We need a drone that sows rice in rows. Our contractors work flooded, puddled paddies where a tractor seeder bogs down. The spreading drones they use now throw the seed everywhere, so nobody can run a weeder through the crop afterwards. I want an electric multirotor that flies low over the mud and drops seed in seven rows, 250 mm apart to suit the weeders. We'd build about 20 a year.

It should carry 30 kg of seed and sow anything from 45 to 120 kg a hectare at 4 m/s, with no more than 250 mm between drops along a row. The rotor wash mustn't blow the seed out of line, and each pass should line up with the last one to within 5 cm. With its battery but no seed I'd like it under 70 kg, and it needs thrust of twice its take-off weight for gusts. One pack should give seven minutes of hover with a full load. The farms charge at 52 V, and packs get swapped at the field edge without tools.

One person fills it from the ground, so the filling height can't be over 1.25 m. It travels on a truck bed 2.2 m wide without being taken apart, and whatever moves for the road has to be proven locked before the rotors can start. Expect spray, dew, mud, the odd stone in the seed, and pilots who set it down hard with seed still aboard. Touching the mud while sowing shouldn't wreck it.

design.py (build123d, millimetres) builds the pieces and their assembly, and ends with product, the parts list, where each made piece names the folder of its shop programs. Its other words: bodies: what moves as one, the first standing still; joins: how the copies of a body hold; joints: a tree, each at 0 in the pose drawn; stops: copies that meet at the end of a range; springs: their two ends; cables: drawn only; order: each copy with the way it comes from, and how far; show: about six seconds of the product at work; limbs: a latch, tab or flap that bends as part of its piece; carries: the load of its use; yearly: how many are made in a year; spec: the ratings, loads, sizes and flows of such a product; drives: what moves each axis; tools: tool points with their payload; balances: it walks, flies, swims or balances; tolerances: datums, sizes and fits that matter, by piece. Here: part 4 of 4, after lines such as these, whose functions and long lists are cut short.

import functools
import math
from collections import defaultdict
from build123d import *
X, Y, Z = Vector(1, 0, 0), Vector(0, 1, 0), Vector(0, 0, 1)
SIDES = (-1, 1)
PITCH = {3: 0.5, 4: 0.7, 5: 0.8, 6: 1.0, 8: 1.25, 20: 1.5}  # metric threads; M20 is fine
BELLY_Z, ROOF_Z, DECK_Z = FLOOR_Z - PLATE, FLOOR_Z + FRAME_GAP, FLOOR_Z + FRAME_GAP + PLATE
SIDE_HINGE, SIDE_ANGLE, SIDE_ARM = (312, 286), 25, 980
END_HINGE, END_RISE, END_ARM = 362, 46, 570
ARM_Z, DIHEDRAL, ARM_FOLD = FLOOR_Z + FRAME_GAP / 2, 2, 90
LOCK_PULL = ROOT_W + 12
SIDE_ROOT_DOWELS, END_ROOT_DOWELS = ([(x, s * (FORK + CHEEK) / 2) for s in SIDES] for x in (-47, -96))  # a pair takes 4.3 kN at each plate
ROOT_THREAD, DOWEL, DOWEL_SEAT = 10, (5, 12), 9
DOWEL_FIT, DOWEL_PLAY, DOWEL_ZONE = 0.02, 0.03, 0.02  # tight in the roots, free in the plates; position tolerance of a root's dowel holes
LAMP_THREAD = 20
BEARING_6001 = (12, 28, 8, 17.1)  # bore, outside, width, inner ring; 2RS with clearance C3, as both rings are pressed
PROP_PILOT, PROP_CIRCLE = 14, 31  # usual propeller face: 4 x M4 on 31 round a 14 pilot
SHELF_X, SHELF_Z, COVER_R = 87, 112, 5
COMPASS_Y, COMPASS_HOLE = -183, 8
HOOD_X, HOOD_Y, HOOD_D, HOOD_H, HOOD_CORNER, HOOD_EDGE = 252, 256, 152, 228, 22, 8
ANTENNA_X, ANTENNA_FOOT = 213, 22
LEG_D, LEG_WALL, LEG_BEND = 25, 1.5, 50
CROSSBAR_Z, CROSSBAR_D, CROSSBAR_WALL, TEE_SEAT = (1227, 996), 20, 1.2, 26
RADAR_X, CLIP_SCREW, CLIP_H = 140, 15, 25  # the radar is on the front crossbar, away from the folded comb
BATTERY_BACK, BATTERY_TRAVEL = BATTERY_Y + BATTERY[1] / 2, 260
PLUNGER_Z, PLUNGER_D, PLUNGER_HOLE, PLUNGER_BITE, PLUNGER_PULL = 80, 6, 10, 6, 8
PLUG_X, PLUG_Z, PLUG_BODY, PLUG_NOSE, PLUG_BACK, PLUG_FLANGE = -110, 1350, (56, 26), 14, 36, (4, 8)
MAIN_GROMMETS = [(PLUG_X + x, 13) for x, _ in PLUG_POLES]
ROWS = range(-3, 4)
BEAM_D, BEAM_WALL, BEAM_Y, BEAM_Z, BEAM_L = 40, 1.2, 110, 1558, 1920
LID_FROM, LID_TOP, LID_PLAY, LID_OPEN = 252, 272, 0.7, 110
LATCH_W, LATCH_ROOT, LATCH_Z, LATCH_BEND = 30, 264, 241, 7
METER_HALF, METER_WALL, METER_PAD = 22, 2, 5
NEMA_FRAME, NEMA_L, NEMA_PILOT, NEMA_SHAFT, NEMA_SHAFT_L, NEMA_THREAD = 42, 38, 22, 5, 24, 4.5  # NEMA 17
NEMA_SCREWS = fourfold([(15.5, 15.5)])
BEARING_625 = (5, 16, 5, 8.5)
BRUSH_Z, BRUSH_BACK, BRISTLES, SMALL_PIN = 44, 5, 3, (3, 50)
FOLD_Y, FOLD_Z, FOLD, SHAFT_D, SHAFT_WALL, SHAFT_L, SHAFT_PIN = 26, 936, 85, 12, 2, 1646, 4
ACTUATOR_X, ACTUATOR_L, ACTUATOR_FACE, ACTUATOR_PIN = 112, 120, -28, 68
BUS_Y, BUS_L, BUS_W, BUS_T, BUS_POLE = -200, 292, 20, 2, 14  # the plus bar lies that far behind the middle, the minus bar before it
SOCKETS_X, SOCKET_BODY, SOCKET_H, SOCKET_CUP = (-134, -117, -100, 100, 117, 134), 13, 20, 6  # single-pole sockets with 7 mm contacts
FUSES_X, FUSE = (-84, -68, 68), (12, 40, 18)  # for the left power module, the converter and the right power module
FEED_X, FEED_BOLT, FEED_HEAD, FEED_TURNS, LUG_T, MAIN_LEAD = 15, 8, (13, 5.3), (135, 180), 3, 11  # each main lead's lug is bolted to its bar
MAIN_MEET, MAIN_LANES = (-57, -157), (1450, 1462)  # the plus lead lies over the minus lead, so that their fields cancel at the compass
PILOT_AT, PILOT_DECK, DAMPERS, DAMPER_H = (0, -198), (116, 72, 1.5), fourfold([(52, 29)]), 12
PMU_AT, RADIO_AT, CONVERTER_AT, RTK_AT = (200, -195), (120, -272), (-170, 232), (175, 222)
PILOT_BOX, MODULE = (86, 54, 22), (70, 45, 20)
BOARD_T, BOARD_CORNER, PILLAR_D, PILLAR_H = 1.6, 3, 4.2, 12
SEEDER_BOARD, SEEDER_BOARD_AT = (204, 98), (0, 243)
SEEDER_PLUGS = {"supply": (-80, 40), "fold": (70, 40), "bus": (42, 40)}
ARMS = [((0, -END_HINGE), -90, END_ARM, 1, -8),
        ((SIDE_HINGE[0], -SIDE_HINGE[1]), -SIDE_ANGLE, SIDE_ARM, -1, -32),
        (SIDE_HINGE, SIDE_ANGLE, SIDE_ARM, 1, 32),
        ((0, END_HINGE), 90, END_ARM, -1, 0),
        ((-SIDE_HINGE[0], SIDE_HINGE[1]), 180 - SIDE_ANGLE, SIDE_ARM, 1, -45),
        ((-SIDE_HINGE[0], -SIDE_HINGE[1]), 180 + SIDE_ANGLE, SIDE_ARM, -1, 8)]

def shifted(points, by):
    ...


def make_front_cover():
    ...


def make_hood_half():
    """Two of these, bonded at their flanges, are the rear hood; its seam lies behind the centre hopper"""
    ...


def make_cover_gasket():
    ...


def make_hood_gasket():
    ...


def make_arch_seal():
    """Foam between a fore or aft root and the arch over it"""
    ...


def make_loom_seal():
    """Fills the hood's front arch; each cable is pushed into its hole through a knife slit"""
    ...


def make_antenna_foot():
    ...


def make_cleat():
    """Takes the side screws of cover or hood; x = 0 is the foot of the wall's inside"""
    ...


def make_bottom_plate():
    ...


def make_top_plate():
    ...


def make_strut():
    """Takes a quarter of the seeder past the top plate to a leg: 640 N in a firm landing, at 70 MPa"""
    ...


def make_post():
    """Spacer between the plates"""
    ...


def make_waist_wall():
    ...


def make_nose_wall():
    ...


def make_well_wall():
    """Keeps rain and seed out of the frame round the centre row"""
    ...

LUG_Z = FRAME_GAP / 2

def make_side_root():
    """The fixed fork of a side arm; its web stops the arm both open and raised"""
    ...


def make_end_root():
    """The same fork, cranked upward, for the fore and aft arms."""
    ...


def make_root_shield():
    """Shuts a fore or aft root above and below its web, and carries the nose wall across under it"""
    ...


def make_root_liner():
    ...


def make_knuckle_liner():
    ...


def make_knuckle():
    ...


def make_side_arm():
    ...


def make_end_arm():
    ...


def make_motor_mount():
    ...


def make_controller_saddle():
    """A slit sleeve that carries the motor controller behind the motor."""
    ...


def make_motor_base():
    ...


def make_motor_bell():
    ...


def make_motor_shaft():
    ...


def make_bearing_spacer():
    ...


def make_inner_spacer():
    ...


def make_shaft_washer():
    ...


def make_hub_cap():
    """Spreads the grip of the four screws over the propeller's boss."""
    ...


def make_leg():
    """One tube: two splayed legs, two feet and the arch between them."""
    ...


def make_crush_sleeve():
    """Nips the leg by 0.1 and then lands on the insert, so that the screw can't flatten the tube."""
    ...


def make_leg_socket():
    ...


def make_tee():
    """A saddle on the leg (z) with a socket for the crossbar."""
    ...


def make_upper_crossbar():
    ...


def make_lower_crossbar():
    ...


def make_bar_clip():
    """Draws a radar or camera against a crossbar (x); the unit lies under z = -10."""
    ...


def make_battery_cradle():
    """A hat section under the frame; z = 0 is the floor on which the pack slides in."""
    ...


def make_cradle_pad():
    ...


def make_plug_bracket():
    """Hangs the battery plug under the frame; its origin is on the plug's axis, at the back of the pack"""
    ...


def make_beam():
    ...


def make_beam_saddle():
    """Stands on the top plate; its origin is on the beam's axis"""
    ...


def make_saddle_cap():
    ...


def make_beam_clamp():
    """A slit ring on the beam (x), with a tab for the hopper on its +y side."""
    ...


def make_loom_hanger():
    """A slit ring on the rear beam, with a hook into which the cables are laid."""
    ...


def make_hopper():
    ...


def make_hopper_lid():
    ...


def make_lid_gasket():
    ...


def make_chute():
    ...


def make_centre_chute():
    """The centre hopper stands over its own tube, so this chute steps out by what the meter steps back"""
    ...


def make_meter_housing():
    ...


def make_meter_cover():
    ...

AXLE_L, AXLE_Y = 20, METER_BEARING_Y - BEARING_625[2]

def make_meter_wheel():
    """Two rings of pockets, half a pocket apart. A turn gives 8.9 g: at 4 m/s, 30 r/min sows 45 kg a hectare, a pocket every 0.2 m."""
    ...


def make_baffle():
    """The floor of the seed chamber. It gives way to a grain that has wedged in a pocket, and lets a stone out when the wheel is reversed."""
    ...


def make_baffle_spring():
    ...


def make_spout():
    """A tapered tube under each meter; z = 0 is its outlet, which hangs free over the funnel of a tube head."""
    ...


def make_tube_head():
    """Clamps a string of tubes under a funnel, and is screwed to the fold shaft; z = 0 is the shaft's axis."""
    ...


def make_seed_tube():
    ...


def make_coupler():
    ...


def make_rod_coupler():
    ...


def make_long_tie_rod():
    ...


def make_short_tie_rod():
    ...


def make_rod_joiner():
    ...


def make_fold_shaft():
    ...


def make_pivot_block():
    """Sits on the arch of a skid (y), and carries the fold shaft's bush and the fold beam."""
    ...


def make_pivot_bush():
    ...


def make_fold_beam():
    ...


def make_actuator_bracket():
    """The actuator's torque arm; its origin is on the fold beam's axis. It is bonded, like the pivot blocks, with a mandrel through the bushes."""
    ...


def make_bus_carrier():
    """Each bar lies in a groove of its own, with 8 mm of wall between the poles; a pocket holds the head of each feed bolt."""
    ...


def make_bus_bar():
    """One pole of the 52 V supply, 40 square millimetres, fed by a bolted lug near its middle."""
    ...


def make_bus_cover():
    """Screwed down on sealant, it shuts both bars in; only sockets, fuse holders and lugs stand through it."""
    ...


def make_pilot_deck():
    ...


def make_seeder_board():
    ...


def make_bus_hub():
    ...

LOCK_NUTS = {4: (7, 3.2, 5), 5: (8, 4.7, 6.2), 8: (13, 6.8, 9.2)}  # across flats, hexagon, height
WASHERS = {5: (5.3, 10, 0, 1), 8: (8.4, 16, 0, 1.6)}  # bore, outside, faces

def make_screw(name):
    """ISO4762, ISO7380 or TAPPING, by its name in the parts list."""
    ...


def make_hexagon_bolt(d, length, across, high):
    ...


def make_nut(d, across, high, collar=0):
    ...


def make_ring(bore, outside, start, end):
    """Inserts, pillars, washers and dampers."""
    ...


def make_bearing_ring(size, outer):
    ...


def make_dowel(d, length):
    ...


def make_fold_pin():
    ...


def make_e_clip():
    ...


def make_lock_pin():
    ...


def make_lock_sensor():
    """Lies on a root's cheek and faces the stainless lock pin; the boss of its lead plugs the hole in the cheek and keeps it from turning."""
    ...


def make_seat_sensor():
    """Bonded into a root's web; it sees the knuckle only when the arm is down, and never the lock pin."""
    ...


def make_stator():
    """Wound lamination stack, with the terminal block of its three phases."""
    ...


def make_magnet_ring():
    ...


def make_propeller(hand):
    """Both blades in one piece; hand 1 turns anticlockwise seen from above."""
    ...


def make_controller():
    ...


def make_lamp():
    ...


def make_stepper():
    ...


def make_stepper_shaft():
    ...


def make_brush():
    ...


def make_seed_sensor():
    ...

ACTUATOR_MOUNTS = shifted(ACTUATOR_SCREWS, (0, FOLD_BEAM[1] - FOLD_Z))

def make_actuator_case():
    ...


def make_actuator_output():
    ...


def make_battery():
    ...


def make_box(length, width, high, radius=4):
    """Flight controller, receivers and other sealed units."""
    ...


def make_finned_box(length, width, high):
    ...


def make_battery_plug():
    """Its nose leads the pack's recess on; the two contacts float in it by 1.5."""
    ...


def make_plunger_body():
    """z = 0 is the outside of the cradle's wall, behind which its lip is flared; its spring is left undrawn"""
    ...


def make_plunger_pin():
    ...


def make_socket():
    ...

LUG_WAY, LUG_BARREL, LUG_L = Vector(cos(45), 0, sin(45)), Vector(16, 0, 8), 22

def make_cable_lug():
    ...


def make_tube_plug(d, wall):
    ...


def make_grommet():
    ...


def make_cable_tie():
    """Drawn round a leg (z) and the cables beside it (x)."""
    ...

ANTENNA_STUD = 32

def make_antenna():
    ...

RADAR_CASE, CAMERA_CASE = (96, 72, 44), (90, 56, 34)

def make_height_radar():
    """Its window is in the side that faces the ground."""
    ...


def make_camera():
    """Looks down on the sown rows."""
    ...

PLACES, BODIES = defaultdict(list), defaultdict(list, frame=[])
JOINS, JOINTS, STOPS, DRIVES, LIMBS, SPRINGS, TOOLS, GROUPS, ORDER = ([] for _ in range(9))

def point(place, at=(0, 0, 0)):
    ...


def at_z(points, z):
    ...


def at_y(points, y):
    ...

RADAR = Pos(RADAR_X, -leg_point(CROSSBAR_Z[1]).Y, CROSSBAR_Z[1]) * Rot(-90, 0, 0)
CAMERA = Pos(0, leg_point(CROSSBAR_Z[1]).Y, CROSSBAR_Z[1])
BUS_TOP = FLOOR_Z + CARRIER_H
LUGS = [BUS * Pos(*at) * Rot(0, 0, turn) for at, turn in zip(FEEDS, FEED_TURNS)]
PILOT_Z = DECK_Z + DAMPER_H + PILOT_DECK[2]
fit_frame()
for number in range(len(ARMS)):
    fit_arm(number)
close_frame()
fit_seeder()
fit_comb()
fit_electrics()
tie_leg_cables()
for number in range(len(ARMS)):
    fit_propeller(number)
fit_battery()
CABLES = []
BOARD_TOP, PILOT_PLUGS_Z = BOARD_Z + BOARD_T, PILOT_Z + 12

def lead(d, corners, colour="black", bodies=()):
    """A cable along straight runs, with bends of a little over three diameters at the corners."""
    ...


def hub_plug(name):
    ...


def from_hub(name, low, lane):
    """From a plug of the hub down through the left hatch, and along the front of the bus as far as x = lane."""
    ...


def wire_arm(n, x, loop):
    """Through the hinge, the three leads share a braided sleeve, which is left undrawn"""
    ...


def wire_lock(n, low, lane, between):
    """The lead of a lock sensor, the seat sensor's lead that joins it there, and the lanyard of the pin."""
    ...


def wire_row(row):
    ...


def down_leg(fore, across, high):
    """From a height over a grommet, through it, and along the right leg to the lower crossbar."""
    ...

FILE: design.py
def wire_power():
    for lug, high, (x, y), colour in zip(LUGS, MAIN_LANES, MAIN_GROMMETS, ("black", "red")):
        rise = [point(lug, LUG_BARREL + LUG_WAY * along) for along in (LUG_L, (high - BUS_TOP - LUG_BARREL.Z) / LUG_WAY.Z)]
        lead(MAIN_LEAD, [(x, BATTERY_BACK + PLUG_BACK, PLUG_Z), (x, y, PLUG_Z), (x, y, high), (*MAIN_MEET, high), *reversed(rise)], colour)
    supply, (pmu_x, pmu_y) = shifted([SEEDER_PLUGS["supply"]], SEEDER_BOARD_AT)[0], PMU_AT
    for s, colour in ((1, "red"), (-1, "black")):
        for x in FUSES_X[::2]:
            y = BUS_Y - 11 + 3 * s
            lead(3, [(x, y, BUS_TOP + FUSE[2]), (x, y, DECK_Z + 10), (math.copysign(pmu_x - MODULE[0] / 2, x), y, DECK_Z + 10)], colour)
        u, x = FUSES_X[1] + 2 * s, -138 + 3 * s
        lead(3.5, [(u, BUS_Y + FUSE[1] / 2, 1424), (u, -130, 1424), (u - 8, -90, 1424), (u - 8, 120, 1424), (x, 200, 1424), (x, 296, 1432), (x, 296, 1497), (x, CONVERTER_AT[1] + 37, 1497)], colour)
        lead(3, [(CONVERTER_AT[0] + 37, 255 - 3 * s, 1503), (-115, 255 - 3 * s, 1503), (supply[0] + 2 * s, supply[1], 1514), (supply[0] + 2 * s, supply[1], BOARD_TOP)], colour)
        y = PILOT_AT[1]
        lead(4, [(s * (pmu_x - MODULE[0] / 2), y, DECK_Z + 12), (s * 120, y, DECK_Z + 12), (s * 85, y, PILOT_PLUGS_Z), (s * PILOT_BOX[0] / 2, y, PILOT_PLUGS_Z)])
    lead(4, [(-pmu_x, pmu_y, DECK_Z + MODULE[2]), (-pmu_x, pmu_y, DECK_Z + 45), (*hub_plug("supply"), DECK_Z + 45), (*hub_plug("supply"), BOARD_TOP)])


def wire_all():
    # Between the plates, the leads of each arm lie in a loop that gives the 60 mm which its fold draws out; they pass under the heads of the struts.
    fore, rear = [(165, -110, 25), (224, -110, 25), (238, -175, 25)], [(158, -85, 25), (160, 105, 25), (238, 135, 25), (203, 185, 25)]
    loops = [[(95, -115, 0), (40, -115, 0), (40, -175, 0)], fore, rear, [(142, -90, 25), (142, 112, 25), (-35, 112, 25), (-35, 165, 12)], rear, fore]
    for n, (k, loop) in enumerate(zip((3, 5, 4, 2, 1, 0), loops)):
        wire_arm(n, SOCKETS_X[k], loop)
    locks = [(1424, -14, []), (1420, 174, [(174, -195), (205, -195)]), (1416, 169, [(169, 190), (205, 195)]),
             (1416, -162, [(-162, 175), (14, 175)]), (1420, -168, [(-168, 190), (-205, 195)]), (1424, -174, [(-174, -195), (-205, -195)])]
    for n, way in enumerate(locks):
        wire_lock(n, *way)
    for row in ROWS:
        wire_row(row)
    wire_power()
    front, z = PILOT_AT[1] - PILOT_BOX[1] / 2, PILOT_PLUGS_Z
    lead(5, [(-20, front, z), (-20, -262, z), (*hub_plug("pilot"), z + 8), (*hub_plug("pilot"), BOARD_TOP)])
    lead(3, [(RADIO_AT[0] - 30, RADIO_AT[1], DECK_Z + 8), (60, RADIO_AT[1], DECK_Z + 8), (20, -262, z), (20, front, z)])
    lead(3, [(0, COMPASS_Y, DECK_Z + SHELF_Z), (0, COMPASS_Y, PILOT_Z + PILOT_BOX[2])])
    for s in SIDES:
        mast, x = (s * ANTENNA_X, HOOD_Y), RTK_AT[0] + 15 * s
        lead(3, [(*mast, DECK_Z + HOOD_H + ANTENNA_FOOT - ANTENNA_STUD), (*mast, 1620), (x, RTK_AT[1], 1560), (x, RTK_AT[1], DECK_Z + 18)])
    link, fold = (shifted([SEEDER_PLUGS[name]], SEEDER_BOARD_AT)[0] for name in ("bus", "fold"))
    lead(3.5, from_hub("seeder", 1419, 163) + [(163, 190, 1419), (150, 218, 1419), (118, 268, 1440), (118, 268, 1512), (*link, 1512), (*link, BOARD_TOP)])
    lead(3.5, from_hub("RTK", 1423, 158) + [(158, 230, 1423), (138, 270, 1440), (138, 270, 1492), (165, 270, 1492), (165, RTK_AT[1] + 22.5, 1492)])
    radar, camera = Vector(point(RADAR, (RADAR_CASE[0] / 2, 0, -32))), Vector(point(CAMERA, (CAMERA_CASE[0] / 2, 0, -27)))
    lead(3.5, from_hub("camera", 1427, 153) + [(153, 140, 1427), (100, 240, 1422)] + down_leg(1, -2.5, 1422) + [(200, camera.Y - 18, camera.Z + 18), (90, camera.Y, camera.Z), camera])
    lead(3.5, from_hub("radar", 1431, 148) + [(148, -178, 1431), (172, -178, 1431)] + down_leg(-1, 0, 1421) + [(225, -325, 1035), (225, radar.Y, 1030), (225, radar.Y, radar.Z), radar])
    lead(4.5, [(*fold, BOARD_TOP), (*fold, 1516)] + down_leg(1, 2, 1516) + [(150, 120, 990), (150, 40, 1000), (150, 40, FOLD_Z + 36)])


wire_all()

# ---------------------------------------------------------------- parts list
BLACK, LIME, NYLON = "black anodised", "#c5e23c plastic", "#1d1f26 plastic"
AL, AL_STRONG, STAINLESS = "aluminium 6061-T6", "aluminium 7075-T6", "stainless steel 303"
MADE = {
    **dict.fromkeys(("Bottom plate", "Top plate", "Post", "Motor mount", "Motor base", "Motor bell", "Leg", "Leg socket", "Upper crossbar", "Lower crossbar",
                     "Beam", "Beam saddle", "Saddle cap", "Seed tube", "Fold beam", "Crush sleeve", "Strut"), (AL, BLACK)),
    **dict.fromkeys(("Side root", "End root", "Knuckle", "Side arm", "End arm", "Hub cap", "Fold shaft", "Long tie rod", "Short tie rod"), (AL_STRONG, BLACK)),
    **dict.fromkeys(("Battery cradle", "Pilot deck"), ("aluminium 5052-H32", BLACK)),
    **dict.fromkeys(("Shaft washer", "Baffle spring"), ("stainless steel 304", "stainless steel")),
    **dict.fromkeys(("Front cover", "Hood half", "Antenna foot"), ("ASA", LIME)),
    **dict.fromkeys(("Waist wall", "Nose wall", "Well wall"), ("PETG", NYLON)),
    **dict.fromkeys(("Beam clamp", "Loom hanger", "Hopper", "Chute", "Centre chute", "Spout", "Bus carrier"), ("ASA", NYLON)),
    **dict.fromkeys(("Cleat", "Controller saddle", "Tee", "Bar clip", "Hopper lid", "Meter housing", "Meter cover",
                     "Meter wheel", "Baffle", "Tube head", "Coupler", "Rod coupler", "Rod joiner", "Pivot block", "Actuator bracket",
                     "Root shield", "Root liner", "Knuckle liner", "Plug bracket"), ("PA12", NYLON)),
    "Pivot bush": ("acetal (POM)", NYLON),
    **dict.fromkeys(("Seeder board", "Bus hub"), ("FR4", "green plastic")),
    **dict.fromkeys(("Lid gasket", "Cover gasket", "Hood gasket", "Arch seal", "Loom seal", "Cradle pad"), ("foam", "black foam")),
    **dict.fromkeys(("Bearing spacer", "Inner spacer"), (AL, "aluminium")),
    "Motor shaft": (STAINLESS, "stainless steel"),
    "Bus bar": ("copper", "tin"), "Bus cover": ("ABS", NYLON),
}


def female(d, points, way, depth):
    return [{"male": False, "d": d, "pitch": PITCH[d], "from": list(at), "to": list(Vector(at) + way * depth)} for at in points]


def unit(name, grams, finish=NYLON, material="ABS", **more):
    return {"bought": name, "grams": grams, "finish": finish, "material": material, **more}


MOTOR_KIT = "frameless brushless outrunner motor 11227, 80 KV, 52 V 3500 W"
STEPPER = "NEMA 17 stepper motor 42 x 38, 24 V 1 A, 0.4 N m"
ACTUATOR = "self-locking worm gear actuator 24 V 30 W, 15 N m, hollow shaft, with position sensor and slip clutch"
PLUNGER = "flare-in index plunger for sheet, 6 mm pin, with a rest position, stainless"
LAMP_THREADS = [{"male": True, "d": LAMP_THREAD, "pitch": PITCH[LAMP_THREAD], "from": [0, 0, 0], "to": [0, 0, -8]}]
CLIP_THREADS = female(4, [(0, s * CLIP_SCREW, -CROSSBAR_D / 2) for s in SIDES], -Z, 9)
BOUGHT = {
    "Stator": unit(MOTOR_KIT, 900, "copper", "copper"),  # copper wound on electrical steel
    "Magnet ring": unit(MOTOR_KIT, 360, "blackened steel", "mild steel S235"),
    "Propeller CW": unit("one-piece carbon propeller 41 x 14 inch CW, 4 x M4 on 31 round a 14 pilot", 300, "#33363f plastic", "PA6-GF30"),  # nylon stands in for the laminate
    "Propeller CCW": unit("one-piece carbon propeller 41 x 14 inch CCW, 4 x M4 on 31 round a 14 pilot", 300, "#33363f plastic", "PA6-GF30"),
    "Motor controller": unit("FOC speed controller 14S, 52 V 120 A, 200 A peak, isolated PWM input, IPX6", 260, BLACK, AL),
    "Front lamp": unit("navigation lamp 12 V 1 W, green", 25, "#8fe0b4 plastic", "PC", threads=LAMP_THREADS),
    "Rear lamp": unit("navigation lamp 12 V 1 W, red", 25, "#3a1418 plastic", "PC", threads=LAMP_THREADS),
    "Fold pin": unit("clevis pin 8 x 70 with groove, stainless", 30, "stainless steel", STAINLESS),
    "Lock pin": unit("ball-lock pin 8 x 66 with lanyard, stainless", 36, "stainless steel", STAINLESS),  # its two balls are left undrawn
    "Lock sensor": unit("inductive proximity sensor 8 x 8, 12 V 10 mA, PNP, 3 mm range, IP67", 8, "black plastic", "PBT-GF30"),
    "Seat sensor": unit("inductive proximity sensor 6.5 x 22, smooth barrel, flush, 12 V 10 mA, PNP, 2 mm range, IP67", 5, "stainless steel", STAINLESS),
    "Meter motor": unit(STEPPER, 270, "blackened steel", AL, threads=female(3, at_y(NEMA_SCREWS, METER_HALF + METER_PAD), Y, NEMA_THREAD)),
    "Meter motor shaft": unit(STEPPER, 10, "steel", "steel C45"),
    "Brush": unit("strip brush, 5 mm back, soft nylon bristles, cut to length", 5, "black plastic", "PA6"),
    "Seed sensor": unit("infrared seed flow sensor 3.3 V 20 mA, 30 mm bore", 22),
    "Fold actuator": unit(ACTUATOR, 850, BLACK, AL, threads=female(5, at_y(ACTUATOR_MOUNTS, ACTUATOR_FACE - FOLD_Y), Y, 12)),
    "Fold actuator output": unit(ACTUATOR, 150, "blackened steel", "steel C45"),
    "Battery": unit("lithium battery pack 14S 51.8 V 38 Ah in a hard case, with main fuse, BMS protection, thermistor and pre-charging power key", 15000, "#3a4152 plastic"),
    "Plunger": unit(PLUNGER, 16, "stainless steel", STAINLESS, set=True),
    "Plunger pin": unit(PLUNGER, 12, "black plastic", STAINLESS),
    "Battery plug": unit("blind-mate battery plug, two floating 12 mm contacts, 400 A, 900 A peak", 180, material="PA6"),
    "Cable lug": unit("crimp lug 35 mm2, M8, 45 degrees, tinned, with heat-shrink", 18, "tin", "copper"),
    "Power socket": unit("single-pole socket with plug, keyed by pole, 7 mm contact, 110 A, 180 A peak", 15, "black plastic", "brass C360"),
    "Tap fuse": unit("blade fuse 80 V 10 A in a sealed two-pole holder with solder feet", 12, "blue plastic", "brass C360"),
    "Flight controller": unit("flight controller 12 V 3 W with two supply inputs, IMU and barometer", 120, BLACK, AL),
    "Power module": unit("power module 52 V to 12 V, 5 A, with fuse", 90, BLACK, AL),
    "Radio receiver": unit("radio receiver 2.4 GHz 5 V 2 W", 45),
    "RTK receiver": unit("dual-antenna RTK receiver 12 V 2 W", 70, BLACK, AL),
    "Converter": unit("DC-DC converter 52 V to 24 V 10 A, with fuse", 260, "aluminium", AL),
    "Compass": unit("compass module 5 V", 50, "#9a9ca8 plastic"),
    "RTK antenna": unit("helical GNSS antenna", 25, threads=[{"male": True, "d": 10, "pitch": 1.5, "from": [0, 0, 0], "to": [0, 0, -ANTENNA_STUD]}]),
    "Height radar": unit("height radar 24 GHz 12 V 2 W", 110, threads=CLIP_THREADS),
    "Camera": unit("camera with video transmitter 12 V 5 W", 130, threads=CLIP_THREADS),
    "Damper": unit("silicone vibration damper 10 x 12, M3", 2, "blue rubber", "silicone", threads=female(3, [(0, 0, 0)], Z, 5.5) + female(3, [(0, 0, DAMPER_H)], -Z, 5.5)),
    "Grommet": unit("rubber grommet 11 x 20", 2, "black rubber", "rubber EPDM"),
    "Cable tie": unit("cable tie 4.8 x 200", 1.5, "black plastic", "PA6", flexible=True),
    "Beam plug": unit("ribbed tube plug 40", 6, material="LDPE"),
    "Fold beam plug": unit("ribbed tube plug 25", 3, material="LDPE"),
    "Board pillar": {"bought": f"STANDOFF M3x{PILLAR_H}"},
    **{f"Bearing 6001 {ring}": {"bought": "BEARING 6001", "note": "2RS, clearance C3"} for ring in ("outer", "inner")},

    **{f"Bearing 625 {ring}": {"bought": "BEARING 625"} for ring in ("outer", "inner")},
}


def listed(piece):
    if piece in MADE:
        return {"folder": piece.lower().replace(" ", "_"), "material": MADE[piece][0], "finish": MADE[piece][1]}
    return BOUGHT.get(piece, {"bought": piece, "finish": "stainless steel"} if piece.startswith(("ISO", "TAP", "DIN")) else {"bought": piece})


def copies(piece, shape=None):
    """All copies of a piece; a screw is made from its name."""
    shape = shape or make_screw(piece)
    return [place * shape for place in PLACES[piece]]


if __name__ == "__main__":
    assembly = Compound(children=[
        *copies("Bottom plate", make_bottom_plate()),  # Bottom plate
        *copies("Well wall", make_well_wall()),  # Well wall
        *copies("Grommet", make_grommet()),  # Grommet
        *copies("End root", make_end_root()),  # End root
        *copies("Side root", make_side_root()),  # Side root
        *copies("Root shield", make_root_shield()),  # Root shield
        *copies("Root liner", make_root_liner()),  # Root liner
        *copies("Lock sensor", make_lock_sensor()),  # Lock sensor
        *copies("Seat sensor", make_seat_sensor()),  # Seat sensor
        *copies("Post", make_post()),  # Post
        *copies("Bus bar", make_bus_bar()),  # Bus bar
        *copies("Power socket", make_socket()),  # Power socket
        *copies("Tap fuse", make_box(*FUSE, 2)),  # Tap fuse
        *copies("Bus carrier", make_bus_carrier()),  # Bus carrier
        *copies("Bus cover", make_bus_cover()),  # Bus cover
        *copies("Cable lug", make_cable_lug()),  # Cable lug
        *copies("Battery cradle", make_battery_cradle()),  # Battery cradle
        *copies("Cradle pad", make_cradle_pad()),  # Cradle pad
        *copies("Plunger", make_plunger_body()),  # Plunger
        *copies("Plunger pin", make_plunger_pin()),  # Plunger pin
        *copies("Plug bracket", make_plug_bracket()),  # Plug bracket
        *copies("Upper crossbar", make_upper_crossbar()),  # Upper crossbar
        *copies("Tee", make_tee()),  # Tee
        *copies("Crush sleeve", make_crush_sleeve()),  # Crush sleeve
        *copies("Lower crossbar", make_lower_crossbar()),  # Lower crossbar
        *copies("Leg", make_leg()),  # Leg
        *copies("Leg socket", make_leg_socket()),  # Leg socket
        *copies("Fold beam", make_fold_beam()),  # Fold beam
        *copies("Actuator bracket", make_actuator_bracket()),  # Actuator bracket
        *copies("Pivot block", make_pivot_block()),  # Pivot block
        *copies("Pivot bush", make_pivot_bush()),  # Pivot bush
        *copies("Fold beam plug", make_tube_plug(LEG_D, LEG_WALL)),  # Fold beam plug
        *copies("Height radar", make_height_radar()),  # Height radar
        *copies("Bar clip", make_bar_clip()),  # Bar clip
        *copies("Camera", make_camera()),  # Camera
        *copies("Waist wall", make_waist_wall()),  # Waist wall
        *copies("Nose wall", make_nose_wall()),  # Nose wall
        *copies("Top plate", make_top_plate()),  # Top plate
        *copies("Board pillar", make_ring(3, PILLAR_D, 0, PILLAR_H)),  # Board pillar
        *copies("Cleat", make_cleat()),  # Cleat
        *copies("Damper", make_ring(3, 10, 0, DAMPER_H)),  # Damper
        *copies("Beam saddle", make_beam_saddle()),  # Beam saddle
        *copies("Strut", make_strut()),  # Strut
        *copies("Knuckle", make_knuckle()),  # Knuckle
        *copies("Knuckle liner", make_knuckle_liner()),  # Knuckle liner
        *copies("End arm", make_end_arm()),  # End arm
        *copies("Controller saddle", make_controller_saddle()),  # Controller saddle
        *copies("Motor mount", make_motor_mount()),  # Motor mount
        *copies("Motor controller", make_controller()),  # Motor controller
        *copies("Front lamp", make_lamp()),  # Front lamp
        *copies("Motor base", make_motor_base()),  # Motor base
        *copies("Stator", make_stator()),  # Stator
        *copies("Motor bell", make_motor_bell()),  # Motor bell
        *copies("Motor shaft", make_motor_shaft()),  # Motor shaft
        *copies("Magnet ring", make_magnet_ring()),  # Magnet ring
        *copies("Bearing 6001 outer", make_bearing_ring(BEARING_6001, outer=True)),  # Bearing 6001 outer
        *copies("Bearing 6001 inner", make_bearing_ring(BEARING_6001, outer=False)),  # Bearing 6001 inner
        *copies("Bearing spacer", make_bearing_spacer()),  # Bearing spacer
        *copies("Inner spacer", make_inner_spacer()),  # Inner spacer
        *copies("Shaft washer", make_shaft_washer()),  # Shaft washer
        *copies("Fold pin", make_fold_pin()),  # Fold pin
        *copies("Lock pin", make_lock_pin()),  # Lock pin
        *copies("Side arm", make_side_arm()),  # Side arm
        *copies("Rear lamp", make_lamp()),  # Rear lamp
        *copies("Beam", make_beam()),  # Beam
        *copies("Beam clamp", make_beam_clamp()),  # Beam clamp
        *copies("Beam plug", make_tube_plug(BEAM_D, BEAM_WALL)),  # Beam plug
        *copies("Loom hanger", make_loom_hanger()),  # Loom hanger
        *copies("Saddle cap", make_saddle_cap()),  # Saddle cap
        *copies("Hopper", make_hopper()),  # Hopper
        *copies("Chute", make_chute()),  # Chute
        *copies("Hopper lid", make_hopper_lid()),  # Hopper lid
        *copies("Lid gasket", make_lid_gasket()),  # Lid gasket
        *copies("Meter housing", make_meter_housing()),  # Meter housing
        *copies("Meter cover", make_meter_cover()),  # Meter cover
        *copies("Meter motor", make_stepper()),  # Meter motor
        *copies("Meter motor shaft", make_stepper_shaft()),  # Meter motor shaft
        *copies("Meter wheel", make_meter_wheel()),  # Meter wheel
        *copies("Bearing 625 outer", make_bearing_ring(BEARING_625, outer=True)),  # Bearing 625 outer
        *copies("Bearing 625 inner", make_bearing_ring(BEARING_625, outer=False)),  # Bearing 625 inner
        *copies("Baffle", make_baffle()),  # Baffle
        *copies("Baffle spring", make_baffle_spring()),  # Baffle spring
        *copies("Brush", make_brush()),  # Brush
        *copies("Seed sensor", make_seed_sensor()),  # Seed sensor
        *copies("Spout", make_spout()),  # Spout
        *copies("Centre chute", make_centre_chute()),  # Centre chute
        *copies("Fold shaft", make_fold_shaft()),  # Fold shaft
        *copies("Tube head", make_tube_head()),  # Tube head
        *copies("Seed tube", make_seed_tube()),  # Seed tube
        *copies("Coupler", make_coupler()),  # Coupler
        *copies("Rod coupler", make_rod_coupler()),  # Rod coupler
        *copies("Fold actuator", make_actuator_case()),  # Fold actuator
        *copies("Fold actuator output", make_actuator_output()),  # Fold actuator output
        *copies("Long tie rod", make_long_tie_rod()),  # Long tie rod
        *copies("Short tie rod", make_short_tie_rod()),  # Short tie rod
        *copies("Rod joiner", make_rod_joiner()),  # Rod joiner
        *copies("Pilot deck", make_pilot_deck()),  # Pilot deck
        *copies("Flight controller", make_box(*PILOT_BOX)),  # Flight controller
        *copies("Power module", make_box(*MODULE)),  # Power module
        *copies("Radio receiver", make_box(60, 40, 14)),  # Radio receiver
        *copies("Converter", make_finned_box(74, 74, 30)),  # Converter
        *copies("RTK receiver", make_box(60, 45, 18)),  # RTK receiver
        *copies("Front cover", make_front_cover()),  # Front cover
        *copies("Compass", make_box(150, 44, 9, 8)),  # Compass
        *copies("Hood half", make_hood_half()),  # Hood half
        *copies("Cover gasket", make_cover_gasket()),  # Cover gasket
        *copies("Hood gasket", make_hood_gasket()),  # Hood gasket
        *copies("Arch seal", make_arch_seal()),  # Arch seal
        *copies("Loom seal", make_loom_seal()),  # Loom seal
        *copies("Seeder board", make_seeder_board()),  # Seeder board
        *copies("Bus hub", make_bus_hub()),  # Bus hub
        *copies("Antenna foot", make_antenna_foot()),  # Antenna foot
        *copies("RTK antenna", make_antenna()),  # RTK antenna
        *copies("Cable tie", make_cable_tie()),  # Cable tie
        *copies("Propeller CCW", make_propeller(1)),  # Propeller CCW
        *copies("Hub cap", make_hub_cap()),  # Hub cap
        *copies("Propeller CW", make_propeller(-1)),  # Propeller CW
        *copies("Battery", make_battery()),  # Battery
        *copies("Battery plug", make_battery_plug()),  # Battery plug
        *copies("DIN6799 6", make_e_clip()),  # DIN6799 6
        *copies("INSERT M4x6", make_ring(4, 5, -6, 0)),  # INSERT M4x6
        *copies("INSERT M5x8", make_ring(5, 6, -8, 0)),  # INSERT M5x8
        *copies("ISO10511 M4", make_nut(4, *LOCK_NUTS[4])),  # ISO10511 M4
        *copies("ISO7040 M5", make_nut(5, *LOCK_NUTS[5])),  # ISO7040 M5
        *copies("ISO7040 M8", make_nut(8, *LOCK_NUTS[8])),  # ISO7040 M8
        *copies("ISO2338 3x50", make_dowel(*SMALL_PIN)),  # ISO2338 3x50
        *copies("ISO2338 4x24", make_dowel(SHAFT_PIN, 24)),  # ISO2338 4x24
        *copies("ISO2338 5x12", make_dowel(*DOWEL)),  # ISO2338 5x12
        *copies("ISO2338 5x20", make_dowel(5, AXLE_L)),  # ISO2338 5x20
        *copies("ISO4017 M8x20", make_hexagon_bolt(FEED_BOLT, 20, *FEED_HEAD)),  # ISO4017 M8x20
        *copies("ISO4035 M10", make_nut(10, 16, 5)),  # ISO4035 M10
        *copies("ISO4762 M4x12"),  # ISO4762 M4x12
        *copies("ISO4762 M4x16"),  # ISO4762 M4x16
        *copies("ISO4762 M4x20"),  # ISO4762 M4x20
        *copies("ISO4762 M4x25"),  # ISO4762 M4x25
        *copies("ISO4762 M4x30"),  # ISO4762 M4x30
        *copies("ISO4762 M4x35"),  # ISO4762 M4x35
        *copies("ISO4762 M5x16"),  # ISO4762 M5x16
        *copies("ISO4762 M5x65"),  # ISO4762 M5x65
        *copies("ISO7089 M5", make_ring(*WASHERS[5])),  # ISO7089 M5
        *copies("ISO7089 M8", make_ring(*WASHERS[8])),  # ISO7089 M8
        *copies("ISO7380 M3x16"),  # ISO7380 M3x16
        *copies("ISO7380 M3x6"),  # ISO7380 M3x6
        *copies("ISO7380 M4x10"),  # ISO7380 M4x10
        *copies("ISO7380 M4x16"),  # ISO7380 M4x16
        *copies("ISO7380 M4x25"),  # ISO7380 M4x25
        *copies("ISO7380 M4x6"),  # ISO7380 M4x6
        *copies("ISO7380 M4x8"),  # ISO7380 M4x8
        *copies("ISO7380 M5x12"),  # ISO7380 M5x12
        *copies("ISO7380 M5x35"),  # ISO7380 M5x35
        *copies("ISO7380 M5x40"),  # ISO7380 M5x40
        *copies("TAPPING 2.9x13"),  # TAPPING 2.9x13
        *copies("TAPPING 2.9x19"),  # TAPPING 2.9x19
        *copies("TAPPING 2.9x25"),  # TAPPING 2.9x25
        *copies("TAPPING 2.9x9.5"),  # TAPPING 2.9x9.5
        *copies("TAPPING 3.5x13"),  # TAPPING 3.5x13
        *copies("TAPPING 3.5x19"),  # TAPPING 3.5x19
        *copies("TAPPING 3.5x25"),  # TAPPING 3.5x25
        *copies("TAPPING 3.5x9.5"),  # TAPPING 3.5x9.5
        *copies("TAPPING 4.2x22"),  # TAPPING 4.2x22
    ])


def every(kind, value):
    return {j["name"]: value for j in JOINTS + LIMBS if j["name"].startswith(kind + " ")}


# The rotors stop with their propellers along the arms, and only the side arms are raised for the road.
PARKED = {name: 360 * 7 + (hand * (heading - blades)) % 360 for name, (_, heading, _, hand, blades) in zip(every("rotor", 0), ARMS)}
RAISED = [n for n, arm in enumerate(ARMS, 1) if arm[2] == SIDE_ARM]


def root_tolerances(dowels, rise):
    """The two dowel holes of each face are reamed in one set-up on the mill, and held to their places."""
    bores = [list(at) for s in SIDES for at in at_z(dowels, s * (LUG_Z - DOWEL_SEAT / 2) - rise)]
    seat = [dowels[0][0] + DOWEL[0], dowels[0][1], -LUG_Z - rise]
    return {"general": "ISO 2768-mK", "datums": [seat, *bores[:2]], "features": [{"at": at, "size": "H7", "position": DOWEL_ZONE} for at in bores]}


product = {
    "name": "Seven-row rice seeding hexacopter",
    "yearly": 20,
    "pieces": {piece: listed(piece) for piece in PLACES},
    "bodies": dict(BODIES),
    "joins": JOINS,
    "joints": JOINTS,
    "stops": STOPS,
    "limbs": LIMBS,
    "springs": SPRINGS,
    "drives": DRIVES,
    "tools": TOOLS,
    "balances": True,
    "cables": CABLES,
    "order": GROUPS + ORDER,
    "tolerances": {"Side root": root_tolerances(SIDE_ROOT_DOWELS, 0), "End root": root_tolerances(END_ROOT_DOWELS, END_RISE)},
    "carries": [{"on": [f"Hopper-{row + 4}" for row in ROWS], "newtons": 300}],
    "show": [{"move": {**every("rotor", 360 * 4), **every("meter", 540)}, "seconds": 2, "steady": True},
             {"move": {**PARKED, "comb": FOLD}, "seconds": 1.8, "steady": True},
             {"move": {**every("latch", LATCH_BEND), **every("plunger", PLUNGER_PULL), **{f"lock pin {n}": LOCK_PULL for n in RAISED}}, "seconds": 0.3},
             {"move": {**every("lid", LID_OPEN), "battery": BATTERY_TRAVEL}, "seconds": 0.7},
             {"move": {**every("lid", 0), "battery": 0}, "seconds": 0.5},
             {"move": {**every("latch", 0), **every("plunger", 0), **{f"arm {n}": ARM_FOLD for n in RAISED}}, "seconds": 1.1}],
    "spec": {"grams": 66000,
             "size": [None, None, 1830], "volts": 52, "watts": 12900, "run_hours": 0.12,
             "loads": [{"on": f"Motor mount-{n}", "newtons": 330, "way": [0, 0, 1]} for n in (1, 2)],  # peak thrust of one rotor
             "mates": [["Meter housing-1", "NEMA 17"], ["Motor bell-1", f"PCD {PROP_CIRCLE}"]]},
}
